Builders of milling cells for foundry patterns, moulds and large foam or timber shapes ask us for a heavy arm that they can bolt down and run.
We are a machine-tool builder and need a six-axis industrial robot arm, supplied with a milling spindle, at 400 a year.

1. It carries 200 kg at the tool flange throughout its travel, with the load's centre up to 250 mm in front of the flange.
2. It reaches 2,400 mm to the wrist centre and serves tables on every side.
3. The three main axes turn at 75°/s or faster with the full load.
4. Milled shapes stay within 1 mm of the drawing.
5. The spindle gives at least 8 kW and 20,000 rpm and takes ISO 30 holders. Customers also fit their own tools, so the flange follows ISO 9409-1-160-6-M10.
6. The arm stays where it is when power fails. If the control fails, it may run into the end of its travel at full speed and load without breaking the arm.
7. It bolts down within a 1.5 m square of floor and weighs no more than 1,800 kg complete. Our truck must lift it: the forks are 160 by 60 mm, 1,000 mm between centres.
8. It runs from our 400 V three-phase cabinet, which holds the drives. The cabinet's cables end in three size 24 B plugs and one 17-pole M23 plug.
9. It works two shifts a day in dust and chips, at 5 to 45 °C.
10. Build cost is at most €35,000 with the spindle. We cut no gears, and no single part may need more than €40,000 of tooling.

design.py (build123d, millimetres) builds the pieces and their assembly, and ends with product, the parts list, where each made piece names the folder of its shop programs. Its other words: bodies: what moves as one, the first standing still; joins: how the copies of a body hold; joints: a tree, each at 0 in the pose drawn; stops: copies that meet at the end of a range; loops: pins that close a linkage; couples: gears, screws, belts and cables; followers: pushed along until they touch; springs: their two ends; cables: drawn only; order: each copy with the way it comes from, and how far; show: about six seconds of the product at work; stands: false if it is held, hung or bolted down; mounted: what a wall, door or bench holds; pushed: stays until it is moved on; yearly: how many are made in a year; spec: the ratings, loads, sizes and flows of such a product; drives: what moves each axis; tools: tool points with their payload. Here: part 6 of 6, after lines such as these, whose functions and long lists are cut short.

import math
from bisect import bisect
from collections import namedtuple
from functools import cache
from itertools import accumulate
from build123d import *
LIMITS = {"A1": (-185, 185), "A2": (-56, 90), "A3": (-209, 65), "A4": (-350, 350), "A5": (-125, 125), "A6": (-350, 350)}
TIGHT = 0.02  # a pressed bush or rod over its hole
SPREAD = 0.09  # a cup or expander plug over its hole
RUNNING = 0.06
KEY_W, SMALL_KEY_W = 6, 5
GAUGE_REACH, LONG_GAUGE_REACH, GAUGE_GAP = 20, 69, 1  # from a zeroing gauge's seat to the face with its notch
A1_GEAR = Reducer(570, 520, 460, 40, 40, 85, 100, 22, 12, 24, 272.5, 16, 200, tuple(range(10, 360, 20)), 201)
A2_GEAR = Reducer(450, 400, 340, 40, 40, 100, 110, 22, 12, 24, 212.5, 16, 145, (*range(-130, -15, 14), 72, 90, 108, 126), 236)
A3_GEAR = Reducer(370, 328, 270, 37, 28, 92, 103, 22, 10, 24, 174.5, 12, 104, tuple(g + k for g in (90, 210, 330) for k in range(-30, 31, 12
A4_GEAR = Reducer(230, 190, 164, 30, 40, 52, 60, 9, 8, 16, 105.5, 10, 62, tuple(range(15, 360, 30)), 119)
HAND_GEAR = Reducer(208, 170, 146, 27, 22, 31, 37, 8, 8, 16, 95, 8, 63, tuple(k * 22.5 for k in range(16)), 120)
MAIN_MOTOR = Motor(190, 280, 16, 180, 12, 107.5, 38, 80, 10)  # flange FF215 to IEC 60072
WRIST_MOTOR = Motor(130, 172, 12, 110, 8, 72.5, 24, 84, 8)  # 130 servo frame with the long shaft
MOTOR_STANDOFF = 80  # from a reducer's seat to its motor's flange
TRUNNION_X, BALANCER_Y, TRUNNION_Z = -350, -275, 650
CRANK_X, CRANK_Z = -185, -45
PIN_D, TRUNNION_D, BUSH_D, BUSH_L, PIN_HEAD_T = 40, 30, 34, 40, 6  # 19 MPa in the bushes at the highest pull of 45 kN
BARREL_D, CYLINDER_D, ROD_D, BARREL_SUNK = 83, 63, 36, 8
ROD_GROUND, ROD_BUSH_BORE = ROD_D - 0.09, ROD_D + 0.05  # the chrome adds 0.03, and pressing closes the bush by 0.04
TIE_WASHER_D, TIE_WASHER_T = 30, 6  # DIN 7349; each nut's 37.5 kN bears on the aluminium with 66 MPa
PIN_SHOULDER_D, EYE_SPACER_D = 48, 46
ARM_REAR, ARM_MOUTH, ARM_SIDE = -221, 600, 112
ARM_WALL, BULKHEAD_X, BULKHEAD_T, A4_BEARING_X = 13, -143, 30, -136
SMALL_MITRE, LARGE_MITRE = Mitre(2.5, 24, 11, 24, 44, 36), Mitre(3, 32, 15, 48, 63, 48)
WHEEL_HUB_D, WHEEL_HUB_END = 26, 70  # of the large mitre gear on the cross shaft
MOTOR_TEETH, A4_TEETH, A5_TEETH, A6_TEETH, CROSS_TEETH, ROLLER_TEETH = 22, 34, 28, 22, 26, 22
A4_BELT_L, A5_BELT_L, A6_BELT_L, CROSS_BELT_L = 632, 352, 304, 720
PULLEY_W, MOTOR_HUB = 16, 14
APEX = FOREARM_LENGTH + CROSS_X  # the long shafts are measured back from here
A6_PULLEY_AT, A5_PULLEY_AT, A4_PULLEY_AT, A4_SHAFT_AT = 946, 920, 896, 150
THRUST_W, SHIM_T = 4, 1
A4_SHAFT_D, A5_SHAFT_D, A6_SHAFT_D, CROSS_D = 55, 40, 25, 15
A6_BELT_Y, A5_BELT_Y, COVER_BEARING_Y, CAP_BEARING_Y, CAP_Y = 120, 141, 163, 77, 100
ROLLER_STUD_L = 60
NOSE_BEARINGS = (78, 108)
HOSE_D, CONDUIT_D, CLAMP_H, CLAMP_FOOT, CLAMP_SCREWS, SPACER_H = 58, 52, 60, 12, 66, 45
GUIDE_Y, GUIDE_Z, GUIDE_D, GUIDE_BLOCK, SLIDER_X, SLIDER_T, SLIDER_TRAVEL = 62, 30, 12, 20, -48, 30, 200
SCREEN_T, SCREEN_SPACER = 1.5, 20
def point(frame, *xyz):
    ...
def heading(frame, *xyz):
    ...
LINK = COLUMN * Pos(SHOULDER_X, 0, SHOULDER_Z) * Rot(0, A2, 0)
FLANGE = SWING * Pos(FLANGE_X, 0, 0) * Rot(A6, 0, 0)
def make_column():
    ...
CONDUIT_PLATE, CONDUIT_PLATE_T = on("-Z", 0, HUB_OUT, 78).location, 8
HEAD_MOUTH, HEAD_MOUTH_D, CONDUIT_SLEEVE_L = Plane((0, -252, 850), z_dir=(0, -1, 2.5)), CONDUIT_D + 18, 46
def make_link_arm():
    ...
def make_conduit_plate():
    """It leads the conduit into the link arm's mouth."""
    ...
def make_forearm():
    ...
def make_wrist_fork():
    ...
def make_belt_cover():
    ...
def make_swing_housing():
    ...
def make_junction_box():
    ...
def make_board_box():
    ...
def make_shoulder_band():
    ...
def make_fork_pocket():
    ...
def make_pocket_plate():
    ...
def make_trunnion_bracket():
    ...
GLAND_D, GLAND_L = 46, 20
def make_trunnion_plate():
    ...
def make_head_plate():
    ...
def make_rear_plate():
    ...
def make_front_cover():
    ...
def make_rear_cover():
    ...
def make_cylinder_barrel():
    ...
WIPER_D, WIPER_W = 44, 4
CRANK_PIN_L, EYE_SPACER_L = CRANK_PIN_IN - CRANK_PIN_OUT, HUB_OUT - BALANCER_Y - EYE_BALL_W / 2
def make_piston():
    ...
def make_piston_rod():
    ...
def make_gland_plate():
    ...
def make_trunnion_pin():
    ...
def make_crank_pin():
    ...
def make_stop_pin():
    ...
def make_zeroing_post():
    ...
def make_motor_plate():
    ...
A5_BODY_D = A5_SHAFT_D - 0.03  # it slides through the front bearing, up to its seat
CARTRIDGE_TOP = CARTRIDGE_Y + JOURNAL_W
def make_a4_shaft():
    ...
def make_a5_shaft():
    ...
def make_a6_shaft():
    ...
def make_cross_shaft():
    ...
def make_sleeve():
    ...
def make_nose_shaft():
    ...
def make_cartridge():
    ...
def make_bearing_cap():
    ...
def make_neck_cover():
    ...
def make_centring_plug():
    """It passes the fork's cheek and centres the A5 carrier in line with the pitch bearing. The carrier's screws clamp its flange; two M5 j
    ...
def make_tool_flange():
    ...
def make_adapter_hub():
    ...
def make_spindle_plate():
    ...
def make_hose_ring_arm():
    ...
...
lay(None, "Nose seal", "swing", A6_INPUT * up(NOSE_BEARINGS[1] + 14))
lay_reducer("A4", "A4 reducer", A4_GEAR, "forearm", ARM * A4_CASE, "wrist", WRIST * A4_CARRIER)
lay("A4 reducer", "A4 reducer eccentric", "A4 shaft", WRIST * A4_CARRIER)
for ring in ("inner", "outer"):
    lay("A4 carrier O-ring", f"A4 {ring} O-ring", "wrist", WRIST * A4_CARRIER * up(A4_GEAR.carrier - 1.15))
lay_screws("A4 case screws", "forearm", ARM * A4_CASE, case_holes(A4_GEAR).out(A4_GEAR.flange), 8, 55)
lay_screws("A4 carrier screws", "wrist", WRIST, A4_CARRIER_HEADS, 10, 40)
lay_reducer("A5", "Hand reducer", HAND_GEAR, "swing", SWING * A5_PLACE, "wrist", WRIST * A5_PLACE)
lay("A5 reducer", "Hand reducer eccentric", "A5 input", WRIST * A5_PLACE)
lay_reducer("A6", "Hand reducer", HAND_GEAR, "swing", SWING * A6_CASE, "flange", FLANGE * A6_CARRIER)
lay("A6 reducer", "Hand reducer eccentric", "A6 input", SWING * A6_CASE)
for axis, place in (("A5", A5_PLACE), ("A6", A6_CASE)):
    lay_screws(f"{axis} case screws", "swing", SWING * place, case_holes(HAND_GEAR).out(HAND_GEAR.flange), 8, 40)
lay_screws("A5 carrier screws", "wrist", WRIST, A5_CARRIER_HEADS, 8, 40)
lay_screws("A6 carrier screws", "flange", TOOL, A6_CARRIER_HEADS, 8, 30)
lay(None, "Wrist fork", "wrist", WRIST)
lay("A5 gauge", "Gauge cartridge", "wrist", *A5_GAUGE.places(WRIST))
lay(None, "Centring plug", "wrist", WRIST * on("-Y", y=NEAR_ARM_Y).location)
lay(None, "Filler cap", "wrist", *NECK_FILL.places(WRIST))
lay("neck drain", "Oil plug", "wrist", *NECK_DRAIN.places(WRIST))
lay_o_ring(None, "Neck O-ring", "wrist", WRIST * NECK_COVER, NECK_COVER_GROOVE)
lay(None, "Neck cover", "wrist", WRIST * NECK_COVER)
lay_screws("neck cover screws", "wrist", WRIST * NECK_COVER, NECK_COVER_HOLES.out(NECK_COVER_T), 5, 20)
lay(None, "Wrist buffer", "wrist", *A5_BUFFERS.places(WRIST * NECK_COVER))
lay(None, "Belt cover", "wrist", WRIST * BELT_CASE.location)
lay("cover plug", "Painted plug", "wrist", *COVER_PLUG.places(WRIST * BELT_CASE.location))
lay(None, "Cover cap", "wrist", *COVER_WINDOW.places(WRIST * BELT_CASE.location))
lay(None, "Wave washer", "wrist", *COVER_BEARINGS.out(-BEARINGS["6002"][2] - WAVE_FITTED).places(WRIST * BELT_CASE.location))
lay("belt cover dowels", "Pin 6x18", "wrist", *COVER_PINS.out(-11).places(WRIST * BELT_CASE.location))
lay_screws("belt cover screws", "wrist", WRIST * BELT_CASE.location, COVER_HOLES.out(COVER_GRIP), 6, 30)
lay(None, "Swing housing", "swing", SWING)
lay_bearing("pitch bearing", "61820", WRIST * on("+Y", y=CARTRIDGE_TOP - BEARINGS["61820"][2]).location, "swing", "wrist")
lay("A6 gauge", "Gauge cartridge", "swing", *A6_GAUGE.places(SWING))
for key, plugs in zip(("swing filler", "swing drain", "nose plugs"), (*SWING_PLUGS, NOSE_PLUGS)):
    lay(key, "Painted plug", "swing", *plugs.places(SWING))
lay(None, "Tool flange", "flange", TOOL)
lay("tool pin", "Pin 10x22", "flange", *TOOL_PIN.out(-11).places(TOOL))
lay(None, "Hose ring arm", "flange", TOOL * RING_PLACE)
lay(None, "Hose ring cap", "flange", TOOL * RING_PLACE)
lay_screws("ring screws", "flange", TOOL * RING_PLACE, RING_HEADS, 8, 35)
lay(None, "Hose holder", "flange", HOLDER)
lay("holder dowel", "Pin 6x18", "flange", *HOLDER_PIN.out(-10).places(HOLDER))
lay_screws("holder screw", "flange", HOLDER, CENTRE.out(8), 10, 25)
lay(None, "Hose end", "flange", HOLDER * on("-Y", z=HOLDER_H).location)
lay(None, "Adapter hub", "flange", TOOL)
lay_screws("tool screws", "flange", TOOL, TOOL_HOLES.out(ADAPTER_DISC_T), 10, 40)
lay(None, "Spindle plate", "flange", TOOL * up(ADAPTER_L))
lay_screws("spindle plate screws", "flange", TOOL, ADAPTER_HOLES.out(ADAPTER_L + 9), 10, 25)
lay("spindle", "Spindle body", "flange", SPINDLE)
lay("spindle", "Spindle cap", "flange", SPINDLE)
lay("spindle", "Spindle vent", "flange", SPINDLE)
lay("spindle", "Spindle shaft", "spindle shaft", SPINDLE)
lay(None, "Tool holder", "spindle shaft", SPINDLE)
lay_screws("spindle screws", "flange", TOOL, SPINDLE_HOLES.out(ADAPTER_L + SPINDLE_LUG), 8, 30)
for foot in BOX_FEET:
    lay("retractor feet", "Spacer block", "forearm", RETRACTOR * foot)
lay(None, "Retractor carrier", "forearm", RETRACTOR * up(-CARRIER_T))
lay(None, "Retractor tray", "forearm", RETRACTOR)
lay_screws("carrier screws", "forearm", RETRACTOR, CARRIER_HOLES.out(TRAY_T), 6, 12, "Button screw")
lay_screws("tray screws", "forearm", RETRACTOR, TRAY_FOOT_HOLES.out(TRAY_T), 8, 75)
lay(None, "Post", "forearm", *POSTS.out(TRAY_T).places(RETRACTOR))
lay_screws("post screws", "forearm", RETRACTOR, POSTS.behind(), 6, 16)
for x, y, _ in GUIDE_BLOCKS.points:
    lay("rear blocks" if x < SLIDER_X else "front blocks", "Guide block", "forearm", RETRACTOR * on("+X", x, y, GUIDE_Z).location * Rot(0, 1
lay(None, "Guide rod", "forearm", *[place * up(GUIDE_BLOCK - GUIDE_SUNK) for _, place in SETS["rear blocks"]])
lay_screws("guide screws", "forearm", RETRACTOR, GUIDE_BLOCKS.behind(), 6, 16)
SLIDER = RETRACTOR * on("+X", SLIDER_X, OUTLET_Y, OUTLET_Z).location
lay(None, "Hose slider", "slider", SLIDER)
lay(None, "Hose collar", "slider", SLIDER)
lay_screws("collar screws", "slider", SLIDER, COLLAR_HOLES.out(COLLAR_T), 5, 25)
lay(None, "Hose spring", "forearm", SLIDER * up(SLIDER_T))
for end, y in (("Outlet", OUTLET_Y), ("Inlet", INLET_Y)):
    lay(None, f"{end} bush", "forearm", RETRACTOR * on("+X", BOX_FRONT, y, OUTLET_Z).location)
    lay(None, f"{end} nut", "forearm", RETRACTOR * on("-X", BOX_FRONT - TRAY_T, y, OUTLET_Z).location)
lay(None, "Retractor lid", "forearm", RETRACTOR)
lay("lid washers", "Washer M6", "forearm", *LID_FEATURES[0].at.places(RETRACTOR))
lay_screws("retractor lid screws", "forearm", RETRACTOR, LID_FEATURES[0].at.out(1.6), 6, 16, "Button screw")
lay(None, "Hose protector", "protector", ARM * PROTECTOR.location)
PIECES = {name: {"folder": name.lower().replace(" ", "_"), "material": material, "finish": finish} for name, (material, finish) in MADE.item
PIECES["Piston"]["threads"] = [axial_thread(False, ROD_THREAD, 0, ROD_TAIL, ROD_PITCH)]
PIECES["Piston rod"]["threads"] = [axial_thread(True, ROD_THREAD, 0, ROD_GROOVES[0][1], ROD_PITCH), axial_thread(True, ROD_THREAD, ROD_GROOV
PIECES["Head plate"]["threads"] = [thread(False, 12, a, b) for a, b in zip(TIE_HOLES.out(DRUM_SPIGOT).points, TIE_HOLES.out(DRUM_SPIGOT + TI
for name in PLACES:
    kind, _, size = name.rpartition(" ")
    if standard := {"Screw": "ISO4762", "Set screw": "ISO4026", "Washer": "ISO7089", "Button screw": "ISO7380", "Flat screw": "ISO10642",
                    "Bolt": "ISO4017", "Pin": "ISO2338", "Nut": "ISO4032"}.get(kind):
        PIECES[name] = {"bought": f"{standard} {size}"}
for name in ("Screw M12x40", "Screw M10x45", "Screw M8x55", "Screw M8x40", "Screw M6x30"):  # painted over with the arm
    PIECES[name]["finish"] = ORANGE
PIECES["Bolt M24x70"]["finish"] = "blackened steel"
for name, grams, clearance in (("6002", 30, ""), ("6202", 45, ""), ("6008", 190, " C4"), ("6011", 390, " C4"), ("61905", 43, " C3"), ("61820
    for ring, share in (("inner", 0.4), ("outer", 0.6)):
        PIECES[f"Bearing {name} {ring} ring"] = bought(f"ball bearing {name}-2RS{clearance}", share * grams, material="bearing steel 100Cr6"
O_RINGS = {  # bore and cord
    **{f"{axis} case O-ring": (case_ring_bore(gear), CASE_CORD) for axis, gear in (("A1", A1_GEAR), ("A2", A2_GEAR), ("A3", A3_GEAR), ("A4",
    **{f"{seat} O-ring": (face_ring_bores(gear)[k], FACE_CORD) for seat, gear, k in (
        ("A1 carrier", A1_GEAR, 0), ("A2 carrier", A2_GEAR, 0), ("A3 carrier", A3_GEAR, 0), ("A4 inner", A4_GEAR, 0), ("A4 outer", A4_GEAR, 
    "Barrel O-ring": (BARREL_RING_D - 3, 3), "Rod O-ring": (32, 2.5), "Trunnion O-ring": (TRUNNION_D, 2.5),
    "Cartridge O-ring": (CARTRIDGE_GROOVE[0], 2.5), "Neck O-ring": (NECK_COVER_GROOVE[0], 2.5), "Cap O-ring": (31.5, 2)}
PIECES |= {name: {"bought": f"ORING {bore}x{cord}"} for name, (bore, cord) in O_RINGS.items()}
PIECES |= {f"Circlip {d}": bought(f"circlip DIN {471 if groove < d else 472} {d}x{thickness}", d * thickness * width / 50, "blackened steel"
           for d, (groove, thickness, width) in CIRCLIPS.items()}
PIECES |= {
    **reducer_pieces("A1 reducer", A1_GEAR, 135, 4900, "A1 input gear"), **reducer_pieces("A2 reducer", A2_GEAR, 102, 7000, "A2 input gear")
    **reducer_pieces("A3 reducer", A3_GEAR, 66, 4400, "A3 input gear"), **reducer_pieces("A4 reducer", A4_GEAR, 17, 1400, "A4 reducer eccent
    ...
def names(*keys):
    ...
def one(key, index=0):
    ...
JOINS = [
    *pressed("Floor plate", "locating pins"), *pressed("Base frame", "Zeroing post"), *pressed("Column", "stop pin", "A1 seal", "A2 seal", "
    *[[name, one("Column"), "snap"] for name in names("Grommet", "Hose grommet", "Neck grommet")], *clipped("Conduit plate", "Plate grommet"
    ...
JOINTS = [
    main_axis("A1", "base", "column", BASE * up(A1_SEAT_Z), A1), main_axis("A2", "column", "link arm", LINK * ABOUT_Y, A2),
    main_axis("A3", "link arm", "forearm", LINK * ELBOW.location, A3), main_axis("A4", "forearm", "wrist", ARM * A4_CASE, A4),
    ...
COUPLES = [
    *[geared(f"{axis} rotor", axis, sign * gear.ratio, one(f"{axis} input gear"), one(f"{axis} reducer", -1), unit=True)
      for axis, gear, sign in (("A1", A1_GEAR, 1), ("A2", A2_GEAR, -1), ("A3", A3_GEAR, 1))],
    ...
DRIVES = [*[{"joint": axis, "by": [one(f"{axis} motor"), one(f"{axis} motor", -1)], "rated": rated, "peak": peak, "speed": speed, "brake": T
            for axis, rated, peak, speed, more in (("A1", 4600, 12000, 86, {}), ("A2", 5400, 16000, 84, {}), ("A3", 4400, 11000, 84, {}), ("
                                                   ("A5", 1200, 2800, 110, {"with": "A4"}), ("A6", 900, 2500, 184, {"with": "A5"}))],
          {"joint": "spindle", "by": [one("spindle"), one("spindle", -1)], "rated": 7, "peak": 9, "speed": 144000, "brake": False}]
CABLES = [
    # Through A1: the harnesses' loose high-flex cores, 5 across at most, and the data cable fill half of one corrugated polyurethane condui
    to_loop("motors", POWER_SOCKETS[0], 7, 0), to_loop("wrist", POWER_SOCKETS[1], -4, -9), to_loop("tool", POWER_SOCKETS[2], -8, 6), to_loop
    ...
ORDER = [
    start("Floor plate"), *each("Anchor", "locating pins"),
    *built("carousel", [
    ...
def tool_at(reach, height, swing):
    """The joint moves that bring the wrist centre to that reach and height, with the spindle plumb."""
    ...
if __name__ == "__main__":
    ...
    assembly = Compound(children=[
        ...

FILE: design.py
        *[place * make_screw(6, 25) for place in PLACES["Screw M6x25"]],  # Screw M6x25
        PLACES["Zeroing post"][0] * make_zeroing_post(),  # Zeroing post-1
        PLACES["Drain elbow"][0] * make_drain_elbow(),  # Drain elbow-1
        PLACES["Drain cock"][0] * make_drain_cock(),  # Drain cock-1
        *[place * make_screw(6, 12, "ISO7380") for place in PLACES["Button screw M6x12"]],  # Button screw M6x12
        *[place * make_oil_plug() for place in PLACES["Oil plug"]],  # Oil plug
        PLACES["Junction box"][0] * make_junction_box(),  # Junction box-1
        *[place * make_screw(8, 20) for place in PLACES["Screw M8x20"]],  # Screw M8x20
        PLACES["Socket box entry"][0] * make_cable_entry(SOCKET_ENTRY),  # Socket box entry-1
        *[place * make_earth_lug() for place in PLACES["Earth lug"]],  # Earth lug
        *[place * make_screw(6, 10) for place in PLACES["Screw M6x10"]],  # Screw M6x10
        PLACES["Socket lid"][0] * make_socket_lid(),  # Socket lid-1
        PLACES["Lid gasket"][0] * make_lid_gasket(),  # Lid gasket-1
        PLACES["Power socket"][0] * make_power_socket(),  # Power socket-1
        PLACES["Wrist socket"][0] * make_power_socket(),  # Wrist socket-1
        PLACES["Tool socket"][0] * make_power_socket(),  # Tool socket-1
        PLACES["Data socket"][0] * make_data_socket(),  # Data socket-1
        *[place * make_screw(4, 8) for place in PLACES["Screw M4x8"]],  # Screw M4x8
        PLACES["A1 reducer case"][0] * make_reducer_case(A1_GEAR),  # A1 reducer case-1
        PLACES["A1 reducer carrier"][0] * make_reducer_carrier(A1_GEAR),  # A1 reducer carrier-1
        *[place * make_main_bearing(A1_GEAR) for place in PLACES["A1 reducer bearing"]],  # A1 reducer bearing
        PLACES["A1 reducer seal"][0] * make_reducer_seal(A1_GEAR),  # A1 reducer seal-1
        PLACES["A1 reducer first disc"][0] * make_reducer_disc(A1_GEAR, 0),  # A1 reducer first disc-1
        PLACES["A1 reducer second disc"][0] * make_reducer_disc(A1_GEAR, 180),  # A1 reducer second disc-1
        *[place * make_crankshaft(A1_GEAR) for place in PLACES["A1 reducer crank"]],  # A1 reducer crank
        *[place * make_screw(12, 60) for place in PLACES["Screw M12x60"]],  # Screw M12x60
        *[place * make_screw(16, 50) for place in PLACES["Screw M16x50"]],  # Screw M16x50
        *[place * make_motor_case(MAIN_MOTOR) for place in PLACES["Main motor case"]],  # Main motor case
        *[place * make_motor_ring(MAIN_MOTOR, "winding") for place in PLACES["Main motor winding"]],  # Main motor winding
        *[place * make_motor_ring(MAIN_MOTOR, "brake") for place in PLACES["Main motor brake"]],  # Main motor brake
        *[place * make_motor_ring(MAIN_MOTOR, "resolver") for place in PLACES["Main motor resolver"]],  # Main motor resolver
        *[place * make_motor_rotor(MAIN_MOTOR) for place in PLACES["Main motor rotor"]],  # Main motor rotor
        *[place * make_screw(12, 35) for place in PLACES["Screw M12x35"]],  # Screw M12x35
        PLACES["A1 input gear"][0] * make_input_gear(A1_GEAR, MOTOR_STANDOFF),  # A1 input gear-1
        *[place * make_set_screw() for place in PLACES["Set screw M6x8"]],  # Set screw M6x8

        PLACES["A1 case O-ring"][0] * make_o_ring(*O_RINGS["A1 case O-ring"]),  # A1 case O-ring-1
        PLACES["A1 carrier O-ring"][0] * make_o_ring(*O_RINGS["A1 carrier O-ring"]),  # A1 carrier O-ring-1
        PLACES["A2 reducer case"][0] * make_reducer_case(A2_GEAR),  # A2 reducer case-1
        PLACES["A2 reducer carrier"][0] * make_reducer_carrier(A2_GEAR),  # A2 reducer carrier-1
        *[place * make_main_bearing(A2_GEAR) for place in PLACES["A2 reducer bearing"]],  # A2 reducer bearing
        PLACES["A2 reducer seal"][0] * make_reducer_seal(A2_GEAR),  # A2 reducer seal-1
        PLACES["A2 reducer first disc"][0] * make_reducer_disc(A2_GEAR, 0),  # A2 reducer first disc-1
        PLACES["A2 reducer second disc"][0] * make_reducer_disc(A2_GEAR, 180),  # A2 reducer second disc-1
        *[place * make_crankshaft(A2_GEAR) for place in PLACES["A2 reducer crank"]],  # A2 reducer crank
        *[place * make_screw(16, 55) for place in PLACES["Screw M16x55"]],  # Screw M16x55
        PLACES["A2 input gear"][0] * make_input_gear(A2_GEAR, MOTOR_STANDOFF),  # A2 input gear-1
        PLACES["A2 case O-ring"][0] * make_o_ring(*O_RINGS["A2 case O-ring"]),  # A2 case O-ring-1
        PLACES["A2 carrier O-ring"][0] * make_o_ring(*O_RINGS["A2 carrier O-ring"]),  # A2 carrier O-ring-1
        PLACES["A3 reducer case"][0] * make_reducer_case(A3_GEAR),  # A3 reducer case-1
        PLACES["A3 reducer carrier"][0] * make_reducer_carrier(A3_GEAR),  # A3 reducer carrier-1
        *[place * make_main_bearing(A3_GEAR) for place in PLACES["A3 reducer bearing"]],  # A3 reducer bearing
        PLACES["A3 reducer seal"][0] * make_reducer_seal(A3_GEAR),  # A3 reducer seal-1
        PLACES["A3 reducer first disc"][0] * make_reducer_disc(A3_GEAR, 0),  # A3 reducer first disc-1
        PLACES["A3 reducer second disc"][0] * make_reducer_disc(A3_GEAR, 180),  # A3 reducer second disc-1
        *[place * make_crankshaft(A3_GEAR) for place in PLACES["A3 reducer crank"]],  # A3 reducer crank
        *[place * make_screw(10, 45) for place in PLACES["Screw M10x45"]],  # Screw M10x45
        *[place * make_screw(12, 40) for place in PLACES["Screw M12x40"]],  # Screw M12x40
        PLACES["A3 input gear"][0] * make_input_gear(A3_GEAR, 2 * ARM_SIDE),  # A3 input gear-1
        PLACES["A3 case O-ring"][0] * make_o_ring(*O_RINGS["A3 case O-ring"]),  # A3 case O-ring-1
        PLACES["A3 carrier O-ring"][0] * make_o_ring(*O_RINGS["A3 carrier O-ring"]),  # A3 carrier O-ring-1
        *[place * make_ring(55, 72, 8) for place in PLACES["Hub seal"]],  # Hub seal
        PLACES["Stem seal"][0] * make_ring(35, 47, 7),  # Stem seal-1
        PLACES["Column"][0] * make_column(),  # Column-1
        *[place * make_stop_pin() for place in PLACES["Stop pin"]],  # Stop pin
        *[place * make_gauge_cartridge(GAUGE_REACH) for place in PLACES["Gauge cartridge"]],  # Gauge cartridge
        *[place * make_gauge_cartridge(LONG_GAUGE_REACH) for place in PLACES["Long gauge cartridge"]],  # Long gauge cartridge
        *[place * make_buffer() for place in PLACES["Buffer"]],  # Buffer
        *[place * make_a2_buffer() for place in PLACES["A2 buffer"]],  # A2 buffer
        PLACES["Shoulder band"][0] * make_shoulder_band(),  # Shoulder band-1
        *[place * make_pocket_plate() for place in PLACES["Pocket plate"]],  # Pocket plate
        *[place * make_fork_pocket() for place in PLACES["Fork pocket"]],  # Fork pocket
        *[place * make_screw(20, 45, "ISO4017") for place in PLACES["Bolt M20x45"]],  # Bolt M20x45
        PLACES["Board box entry"][0] * make_cable_entry(BOARD_ENTRY),  # Board box entry-1
        PLACES["Board lid"][0] * make_board_lid(),  # Board lid-1
        PLACES["Board box"][0] * make_board_box(),  # Board box-1
        PLACES["Board gasket"][0] * make_board_gasket(),  # Board gasket-1
        PLACES["Terminal strip"][0] * make_terminal_strip(),  # Terminal strip-1
        *[place * make_screw(5, 10) for place in PLACES["Screw M5x10"]],  # Screw M5x10
        *[place * make_screw(5, 16) for place in PLACES["Screw M5x16"]],  # Screw M5x16
        PLACES["Hose grommet"][0] * make_grommet(HOSE_D + 8, HOSE_D - 2),  # Hose grommet-1
        PLACES["Grommet"][0] * make_grommet(70, 46),  # Grommet-1
        PLACES["Neck grommet"][0] * make_grommet(CONDUIT_D + 8, CONDUIT_D - 2),  # Neck grommet-1
        PLACES["Resolver board"][0] * make_resolver_board(),  # Resolver board-1
        *[place * make_ring(3.2, 6, SCREEN_SPACER) for place in PLACES["Screen spacer"]],  # Screen spacer
        PLACES["Board screen"][0] * make_board_screen(),  # Board screen-1
        *[place * make_screw(3, 30) for place in PLACES["Screw M3x30"]],  # Screw M3x30
        *[place * make_hose_clamp(HOSE_D) for place in PLACES["Hose clamp"]],  # Hose clamp
        *[place * make_hose_clamp(CONDUIT_D) for place in PLACES["Conduit clamp"]],  # Conduit clamp
        *[place * make_screw(8, 25) for place in PLACES["Screw M8x25"]],  # Screw M8x25
        *[place * make_trunnion_bracket() for place in PLACES["Trunnion bracket"]],  # Trunnion bracket
        *[place * make_pin(12, 40) for place in PLACES["Pin 12x40"]],  # Pin 12x40
        *[place * make_ring(TRUNNION_D, BUSH_D + 3 * TIGHT, BUSH_L) for place in PLACES["Trunnion bush"]],  # Trunnion bush
        *[place * make_trunnion_pin() for place in PLACES["Trunnion pin"]],  # Trunnion pin
        *[place * make_o_ring(*O_RINGS["Trunnion O-ring"]) for place in PLACES["Trunnion O-ring"]],  # Trunnion O-ring
        *[place * make_grease_nipple() for place in PLACES["Grease nipple"]],  # Grease nipple
        *[place * make_screw(6, 16, "ISO7380") for place in PLACES["Button screw M6x16"]],  # Button screw M6x16
        *[place * make_screw(12, 45) for place in PLACES["Screw M12x45"]],  # Screw M12x45
        PLACES["Trunnion plate"][0] * make_trunnion_plate(),  # Trunnion plate-1
        PLACES["Head plate"][0] * make_head_plate(),  # Head plate-1
        PLACES["Rear plate"][0] * make_rear_plate(),  # Rear plate-1
        PLACES["Front cover"][0] * make_front_cover(),  # Front cover-1
        PLACES["Rear cover"][0] * make_rear_cover(),  # Rear cover-1
        PLACES["Cylinder barrel"][0] * make_cylinder_barrel(),  # Cylinder barrel-1
        PLACES["Barrel O-ring"][0] * make_o_ring(*O_RINGS["Barrel O-ring"]),  # Barrel O-ring-1
        PLACES["Rod seal"][0] * make_ring(ROD_D - 1.5, GLAND_D, 6.5),  # Rod seal-1
        PLACES["Rod bush"][0] * make_ring(ROD_BUSH_BORE, GLAND_D + 3 * TIGHT, 13),  # Rod bush-1
        PLACES["Gland plate"][0] * make_gland_plate(),  # Gland plate-1
        PLACES["Rod wiper"][0] * make_ring(ROD_D - 1, WIPER_D, WIPER_W),  # Rod wiper-1
        *[place * make_screw(6, 20) for place in PLACES["Screw M6x20"]],  # Screw M6x20
        *[place * make_accumulator() for place in PLACES["Accumulator"]],  # Accumulator
        PLACES["Pressure gauge"][0] * make_pressure_gauge(),  # Pressure gauge-1
        PLACES["Burst disc"][0] * make_port_fitting(),  # Burst disc-1
        PLACES["Breather"][0] * make_port_fitting(),  # Breather-1
        *[place * make_stud(12, TIE_L) for place in PLACES["Tie rod"]],  # Tie rod
        *[place * make_ring(13, TIE_WASHER_D, TIE_WASHER_T) for place in PLACES["Tie rod washer"]],  # Tie rod washer
        *[place * make_nut(12) for place in PLACES["Nut M12"]],  # Nut M12
        PLACES["Piston rod"][0] * make_piston_rod(),  # Piston rod-1
        PLACES["Piston"][0] * make_piston(),  # Piston-1
        PLACES["Rod O-ring"][0] * make_o_ring(*O_RINGS["Rod O-ring"]),  # Rod O-ring-1
        PLACES["Piston seal"][0] * make_ring(55, CYLINDER_D + 1, 6.4),  # Piston seal-1
        PLACES["Rod eye"][0] * make_rod_eye(),  # Rod eye-1
        PLACES["Rod eye ball"][0] * make_rod_eye_ball(),  # Rod eye ball-1
        PLACES["Link arm"][0] * make_link_arm(),  # Link arm-1
        PLACES["Conduit plate"][0] * make_conduit_plate(),  # Conduit plate-1
        PLACES["Plate grommet"][0] * make_grommet(CONDUIT_D + 8, CONDUIT_D - 2, CONDUIT_PLATE_T),  # Plate grommet-1
        PLACES["Conduit sleeve"][0] * make_ring(CONDUIT_D - 2, HEAD_MOUTH_D + 2, CONDUIT_SLEEVE_L),  # Conduit sleeve-1
        *[place * make_flush_cap() for place in PLACES["Flush cap"]],  # Flush cap
        PLACES["Crank pin"][0] * make_crank_pin(),  # Crank pin-1
        PLACES["Eye spacer"][0] * make_ring(PIN_D + 0.2, EYE_SPACER_D, EYE_SPACER_L),  # Eye spacer-1
        PLACES["Screw M12x140"][0] * make_screw(12, 140),  # Screw M12x140-1
        *[place * make_screw(6, 16) for place in PLACES["Screw M6x16"]],  # Screw M6x16
        *[place * make_spacer_block() for place in PLACES["Spacer block"]],  # Spacer block
        *[place * make_screw(8, 70) for place in PLACES["Screw M8x70"]],  # Screw M8x70
        PLACES["Forearm"][0] * make_forearm(),  # Forearm-1
        *[place * make_screw(10, 50) for place in PLACES["Screw M10x50"]],  # Screw M10x50
        *[place * make_window_cap(44, 3) for place in PLACES["Window cap"]],  # Window cap
        PLACES["Motor plate"][0] * make_motor_plate(),  # Motor plate-1
        *[place * make_pin(6, 18) for place in PLACES["Pin 6x18"]],  # Pin 6x18
        *[place * make_screw(8, 40) for place in PLACES["Screw M8x40"]],  # Screw M8x40
        PLACES["Distributor"][0] * make_distributor(),  # Distributor-1
        PLACES["Conduit fitting"][0] * make_conduit_fitting(),  # Conduit fitting-1
        *[place * make_motor_case(WRIST_MOTOR) for place in PLACES["Wrist motor case"]],  # Wrist motor case
        *[place * make_motor_ring(WRIST_MOTOR, "winding") for place in PLACES["Wrist motor winding"]],  # Wrist motor winding
        *[place * make_motor_ring(WRIST_MOTOR, "brake") for place in PLACES["Wrist motor brake"]],  # Wrist motor brake
        *[place * make_motor_ring(WRIST_MOTOR, "resolver") for place in PLACES["Wrist motor resolver"]],  # Wrist motor resolver
        *[place * make_motor_rotor(WRIST_MOTOR) for place in PLACES["Wrist motor rotor"]],  # Wrist motor rotor
        *[place * make_screw(8, 30) for place in PLACES["Screw M8x30"]],  # Screw M8x30
        *[place * make_slide_nut() for place in PLACES["Slide nut"]],  # Slide nut
        *[place * make_motor_pulley() for place in PLACES["Motor pulley"]],  # Motor pulley
        PLACES["A4 pulley"][0] * make_pulley(A4_TEETH, A4_SHAFT_D, A4_PULLEY_AT - APEX + A4_BEARING_X),  # A4 pulley-1
        PLACES["A4 belt"][0] * make_motor_belt(A4_BELT_L, A4_TEETH),  # A4 belt-1
        PLACES["A5 pulley"][0] * make_a5_pulley(),  # A5 pulley-1
        PLACES["A5 belt"][0] * make_motor_belt(A5_BELT_L, A5_TEETH),  # A5 belt-1
        PLACES["A6 pulley"][0] * make_pulley(A6_TEETH, A6_SHAFT_D),  # A6 pulley-1
        PLACES["A6 belt"][0] * make_motor_belt(A6_BELT_L, A6_TEETH),  # A6 belt-1
        PLACES["A4 shaft"][0] * make_a4_shaft(),  # A4 shaft-1
        *[place * make_key(KEY_W) for place in PLACES["Key 6"]],  # Key 6
        PLACES["A5 shaft"][0] * make_a5_shaft(),  # A5 shaft-1
        PLACES["A6 shaft"][0] * make_a6_shaft(),  # A6 shaft-1
        PLACES["Bearing 6011 inner ring"][0] * make_bearing_ring("6011", "inner"),  # Bearing 6011 inner ring-1
        PLACES["Bearing 6011 outer ring"][0] * make_bearing_ring("6011", "outer"),  # Bearing 6011 outer ring-1
        PLACES["Bearing 6008 inner ring"][0] * make_bearing_ring("6008", "inner"),  # Bearing 6008 inner ring-1
        PLACES["Bearing 6008 outer ring"][0] * make_bearing_ring("6008", "outer"),  # Bearing 6008 outer ring-1
        PLACES["Needle bearing 40"][0] * make_ring(A5_SHAFT_D + RUNNING, 47, 20),  # Needle bearing 40-1
        PLACES["Needle bearing 25"][0] * make_ring(A6_SHAFT_D + RUNNING, 32, 16),  # Needle bearing 25-1
        PLACES["Thrust bearing"][0] * make_ring(A6_SHAFT_D + RUNNING, 42, THRUST_W - RUNNING),  # Thrust bearing-1
        PLACES["Bearing 61905 inner ring"][0] * make_bearing_ring("61905", "inner"),  # Bearing 61905 inner ring-1
        PLACES["Bearing 61905 outer ring"][0] * make_bearing_ring("61905", "outer"),  # Bearing 61905 outer ring-1
        PLACES["Tail shim"][0] * make_ring(A6_SHAFT_D + 0.2, 30, SHIM_T),  # Tail shim-1

        *[place * make_circlip(15) for place in PLACES["Circlip 15"]],  # Circlip 15
        *[place * make_circlip(25) for place in PLACES["Circlip 25"]],  # Circlip 25
        PLACES["Circlip 40"][0] * make_circlip(40),  # Circlip 40-1
        PLACES["Circlip 47"][0] * make_circlip(47),  # Circlip 47-1
        *[place * make_circlip(55) for place in PLACES["Circlip 55"]],  # Circlip 55
        PLACES["Circlip 90"][0] * make_circlip(90),  # Circlip 90-1
        PLACES["A5 shaft seal"][0] * make_ring(A5_BODY_D, 52, 5),  # A5 shaft seal-1
        PLACES["A6 shaft seal"][0] * make_ring(25, 32, 4),  # A6 shaft seal-1
        PLACES["Core plug"][0] * make_pin(17 + SPREAD, 6),  # Core plug-1
        *[place * make_pin(7 + SPREAD, 10) for place in PLACES["Expander plug"]],  # Expander plug
        PLACES["Large mitre gear 40"][0] * make_mitre_gear(LARGE_MITRE, A5_SHAFT_D),  # Large mitre gear 40-1
        PLACES["Large mitre gear 15"][0] * make_mitre_gear(LARGE_MITRE, CROSS_D, WHEEL_HUB_D, WHEEL_HUB_END),  # Large mitre gear 15-1
        *[place * make_mitre_gear(SMALL_MITRE, A6_SHAFT_D) for place in PLACES["Small mitre gear"]],  # Small mitre gear
        *[place * make_cross_shaft() for place in PLACES["Cross shaft"]],  # Cross shaft
        *[place * make_key(SMALL_KEY_W) for place in PLACES["Key 5"]],  # Key 5
        *[place * make_pulley(CROSS_TEETH, CROSS_D, COVER_BEARING_Y - A5_BELT_Y - PULLEY_W) for place in PLACES["Cross pulley 15"]],  # Cross pulley 15
        *[place * make_bearing_ring("6002", "inner") for place in PLACES["Bearing 6002 inner ring"]],  # Bearing 6002 inner ring
        *[place * make_bearing_ring("6002", "outer") for place in PLACES["Bearing 6002 outer ring"]],  # Bearing 6002 outer ring
        PLACES["Bearing 6202 inner ring"][0] * make_bearing_ring("6202", "inner"),  # Bearing 6202 inner ring-1
        PLACES["Bearing 6202 outer ring"][0] * make_bearing_ring("6202", "outer"),  # Bearing 6202 outer ring-1
        PLACES["Shim ring"][0] * make_ring(CROSS_D + 0.2, 21, CAP_BEARING_Y - WHEEL_HUB_END),  # Shim ring-1
        PLACES["Bearing cap"][0] * make_bearing_cap(),  # Bearing cap-1
        PLACES["Cap O-ring"][0] * make_o_ring(*O_RINGS["Cap O-ring"]),  # Cap O-ring-1
        *[place * make_screw(4, 12, "ISO7380") for place in PLACES["Button screw M4x12"]],  # Button screw M4x12
        *[place * make_sleeve() for place in PLACES["Sleeve"]],  # Sleeve
        *[place * make_pulley(CROSS_TEETH, A6_SHAFT_D, A6_BELT_Y - CARTRIDGE_TOP) for place in PLACES["Cross pulley 25"]],  # Cross pulley 25
        *[place * make_cartridge() for place in PLACES["Cartridge"]],  # Cartridge
        *[place * make_o_ring(*O_RINGS["Cartridge O-ring"]) for place in PLACES["Cartridge O-ring"]],  # Cartridge O-ring
        *[place * make_ring(25, 42, 7) for place in PLACES["Sleeve seal"]],  # Sleeve seal
        *[place * make_ring(15, 21, 3) for place in PLACES["Cross shaft seal"]],  # Cross shaft seal
        *[place * make_screw(6, 30) for place in PLACES["Screw M6x30"]],  # Screw M6x30
        *[place * make_bearing_ring("6005", "inner") for place in PLACES["Bearing 6005 inner ring"]],  # Bearing 6005 inner ring
        *[place * make_bearing_ring("6005", "outer") for place in PLACES["Bearing 6005 outer ring"]],  # Bearing 6005 outer ring
        *[place * make_cross_belt() for place in PLACES["Cross belt"]],  # Cross belt
        *[place * make_roller_eccentric() for place in PLACES["Roller eccentric"]],  # Roller eccentric
        *[place * make_tension_roller() for place in PLACES["Tension roller"]],  # Tension roller
        PLACES["Roller spacer"][0] * make_ring(8.2, 20, A5_BELT_Y - A6_BELT_Y),  # Roller spacer-1
        PLACES["Roller stud"][0] * make_stud(8, ROLLER_STUD_L),  # Roller stud-1
        PLACES["Nut M8"][0] * make_nut(8),  # Nut M8-1
        PLACES["Nose shaft"][0] * make_nose_shaft(),  # Nose shaft-1
        PLACES["Nose spacer"][0] * make_ring(A6_SHAFT_D + 0.2, 31, NOSE_BEARINGS[0] - SMALL_MITRE.back),  # Nose spacer-1
        PLACES["Nose seal"][0] * make_ring(25, 47, 7),  # Nose seal-1
        PLACES["A4 reducer case"][0] * make_reducer_case(A4_GEAR),  # A4 reducer case-1
        PLACES["A4 reducer carrier"][0] * make_reducer_carrier(A4_GEAR),  # A4 reducer carrier-1
        *[place * make_main_bearing(A4_GEAR) for place in PLACES["A4 reducer bearing"]],  # A4 reducer bearing
        PLACES["A4 reducer seal"][0] * make_reducer_seal(A4_GEAR),  # A4 reducer seal-1
        PLACES["A4 reducer first disc"][0] * make_reducer_disc(A4_GEAR, 0),  # A4 reducer first disc-1
        PLACES["A4 reducer second disc"][0] * make_reducer_disc(A4_GEAR, 180),  # A4 reducer second disc-1
        PLACES["A4 reducer eccentric"][0] * make_eccentric(A4_GEAR),  # A4 reducer eccentric-1
        PLACES["A4 case O-ring"][0] * make_o_ring(*O_RINGS["A4 case O-ring"]),  # A4 case O-ring-1
        PLACES["A4 inner O-ring"][0] * make_o_ring(*O_RINGS["A4 inner O-ring"]),  # A4 inner O-ring-1
        PLACES["A4 outer O-ring"][0] * make_o_ring(*O_RINGS["A4 outer O-ring"]),  # A4 outer O-ring-1
        *[place * make_screw(8, 55) for place in PLACES["Screw M8x55"]],  # Screw M8x55
        *[place * make_screw(10, 40) for place in PLACES["Screw M10x40"]],  # Screw M10x40
        *[place * make_reducer_case(HAND_GEAR) for place in PLACES["Hand reducer case"]],  # Hand reducer case
        *[place * make_reducer_carrier(HAND_GEAR) for place in PLACES["Hand reducer carrier"]],  # Hand reducer carrier
        *[place * make_main_bearing(HAND_GEAR) for place in PLACES["Hand reducer bearing"]],  # Hand reducer bearing
        *[place * make_reducer_seal(HAND_GEAR) for place in PLACES["Hand reducer seal"]],  # Hand reducer seal
        *[place * make_reducer_disc(HAND_GEAR, 0) for place in PLACES["Hand reducer first disc"]],  # Hand reducer first disc
        *[place * make_reducer_disc(HAND_GEAR, 180) for place in PLACES["Hand reducer second disc"]],  # Hand reducer second disc
        *[place * make_eccentric(HAND_GEAR) for place in PLACES["Hand reducer eccentric"]],  # Hand reducer eccentric
        *[place * make_o_ring(*O_RINGS["Hand case O-ring"]) for place in PLACES["Hand case O-ring"]],  # Hand case O-ring
        PLACES["Wrist fork"][0] * make_wrist_fork(),  # Wrist fork-1
        PLACES["Neck cover"][0] * make_neck_cover(),  # Neck cover-1
        PLACES["Neck O-ring"][0] * make_o_ring(*O_RINGS["Neck O-ring"]),  # Neck O-ring-1
        PLACES["Centring plug"][0] * make_centring_plug(),  # Centring plug-1
        PLACES["Filler cap"][0] * make_filler_cap(),  # Filler cap-1
        *[place * make_oil_plug() for place in PLACES["Painted plug"]],  # Painted plug
        *[place * make_screw(5, 20) for place in PLACES["Screw M5x20"]],  # Screw M5x20
        *[place * make_wrist_buffer() for place in PLACES["Wrist buffer"]],  # Wrist buffer
        PLACES["Belt cover"][0] * make_belt_cover(),  # Belt cover-1
        *[place * make_wave_washer() for place in PLACES["Wave washer"]],  # Wave washer
        PLACES["Cover cap"][0] * make_window_cap(36, 2),  # Cover cap-1
        PLACES["Swing housing"][0] * make_swing_housing(),  # Swing housing-1
        PLACES["Bearing 61820 inner ring"][0] * make_bearing_ring("61820", "inner"),  # Bearing 61820 inner ring-1
        PLACES["Bearing 61820 outer ring"][0] * make_bearing_ring("61820", "outer"),  # Bearing 61820 outer ring-1
        PLACES["Tool flange"][0] * make_tool_flange(),  # Tool flange-1
        PLACES["Pin 10x22"][0] * make_pin(10, 22),  # Pin 10x22-1
        PLACES["Hose ring arm"][0] * make_hose_ring_arm(),  # Hose ring arm-1
        PLACES["Hose ring cap"][0] * make_hose_ring_cap(),  # Hose ring cap-1
        *[place * make_screw(8, 35) for place in PLACES["Screw M8x35"]],  # Screw M8x35
        PLACES["Hose holder"][0] * make_hose_holder(),  # Hose holder-1
        *[place * make_screw(10, 25) for place in PLACES["Screw M10x25"]],  # Screw M10x25
        PLACES["Hose end"][0] * make_hose_end(),  # Hose end-1
        PLACES["Adapter hub"][0] * make_adapter_hub(),  # Adapter hub-1
        PLACES["Spindle plate"][0] * make_spindle_plate(),  # Spindle plate-1
        PLACES["Spindle body"][0] * make_spindle_body(),  # Spindle body-1
        PLACES["Spindle cap"][0] * make_spindle_cap(),  # Spindle cap-1
        PLACES["Spindle vent"][0] * make_spindle_vent(),  # Spindle vent-1
        PLACES["Spindle shaft"][0] * make_spindle_shaft(),  # Spindle shaft-1
        PLACES["Tool holder"][0] * make_tool_holder(),  # Tool holder-1
        PLACES["Retractor carrier"][0] * make_retractor_carrier(),  # Retractor carrier-1
        PLACES["Retractor tray"][0] * make_retractor_tray(),  # Retractor tray-1
        *[place * make_screw(8, 75) for place in PLACES["Screw M8x75"]],  # Screw M8x75
        *[place * make_post() for place in PLACES["Post"]],  # Post
        *[place * make_guide_block() for place in PLACES["Guide block"]],  # Guide block
        *[place * make_pin(GUIDE_D, GUIDE_L) for place in PLACES["Guide rod"]],  # Guide rod
        PLACES["Hose slider"][0] * make_hose_slider(),  # Hose slider-1
        PLACES["Hose collar"][0] * make_hose_collar(),  # Hose collar-1
        *[place * make_screw(5, 25) for place in PLACES["Screw M5x25"]],  # Screw M5x25
        PLACES["Hose spring"][0] * make_hose_spring(),  # Hose spring-1
        PLACES["Outlet bush"][0] * make_hose_bush(OUTLET_D, HOSE_D),  # Outlet bush-1
        PLACES["Outlet nut"][0] * make_lock_nut(OUTLET_D),  # Outlet nut-1
        PLACES["Inlet bush"][0] * make_hose_bush(INLET_D, 30),  # Inlet bush-1
        PLACES["Inlet nut"][0] * make_lock_nut(INLET_D),  # Inlet nut-1
        PLACES["Retractor lid"][0] * make_retractor_lid(),  # Retractor lid-1
        *[place * make_ring(6.4, 12, 1.6) for place in PLACES["Washer M6"]],  # Washer M6
        PLACES["Hose protector"][0] * make_hose_protector(),  # Hose protector-1
    ])

product = {
    "name": "Six-axis industrial robot, 200 kg, with milling spindle",
    "yearly": 400,
    "pieces": PIECES,
    "bodies": BODIES,
    "joins": JOINS,
    "joints": JOINTS,
    "couples": COUPLES,
    "drives": DRIVES,
    "loops": [{"between": ["rod", "link arm"], "at": point(LINK, CRANK_X, BALANCER_Y, CRANK_Z), "axis": heading(LINK, 0, 1, 0)}],
    "followers": [{"joint": "trailing stop", "between": [one(f"A1 buffer {k}"), one("stop pin")], "pushed": True} for k in (0, 1)],
    "stops": [{"joint": "hose pull", "at": 0, "between": [one("Hose slider"), one("rear blocks")]},
              {"joint": "hose pull", "at": SLIDER_TRAVEL, "between": [one("Hose slider"), one("front blocks")]}],
    "springs": [{"copy": one("Hose spring"), "from": ["slider", point(SLIDER, 0, 0, SLIDER_T)], "to": ["forearm", point(SLIDER, 0, 0, SLIDER_T + SPRING_FITTED)]}],
    "tools": [{"on": one("Tool flange"), "at": point(FLANGE), "payload_kg": 200}],
    "cables": CABLES,
    "order": ORDER,
    "stands": False,
    "mounted": names("Floor plate", "Anchor"),
    "show": [{"move": {**tool_at(1300, 680, 0), "spindle": 1080}, "seconds": 1.2},
             {"move": {**tool_at(1900, 680, 0), "spindle": 2520}, "seconds": 1.1},
             {"move": {**tool_at(1350, 680, 12), "spindle": 3960}, "seconds": 1.1},
             {"move": {**tool_at(1450, 1500, 70), "spindle": 5040}, "seconds": 1.4},
             {"move": {**tool_at(1800, 950, 85), "A4": 70, "A5": -20, "A6": -40, "spindle": 6120}, "seconds": 1.2},
             {"move": {**tool_at(1700, 1600, 45), "A4": -30, "A5": 110, "A6": 80, "spindle": 7560}, "seconds": 2},
             {"move": {**dict.fromkeys(LIMITS, 0), "spindle": 8640}, "seconds": 1.8}],
    # 1150 kg of arm, and by estimate 450 kg of floor plate, fork pockets, dress pack and spindle
    "spec": {"grams": 1600000, "volts": 400, "mates": [[one("Tool flange"), "PCD 160"]]},
}
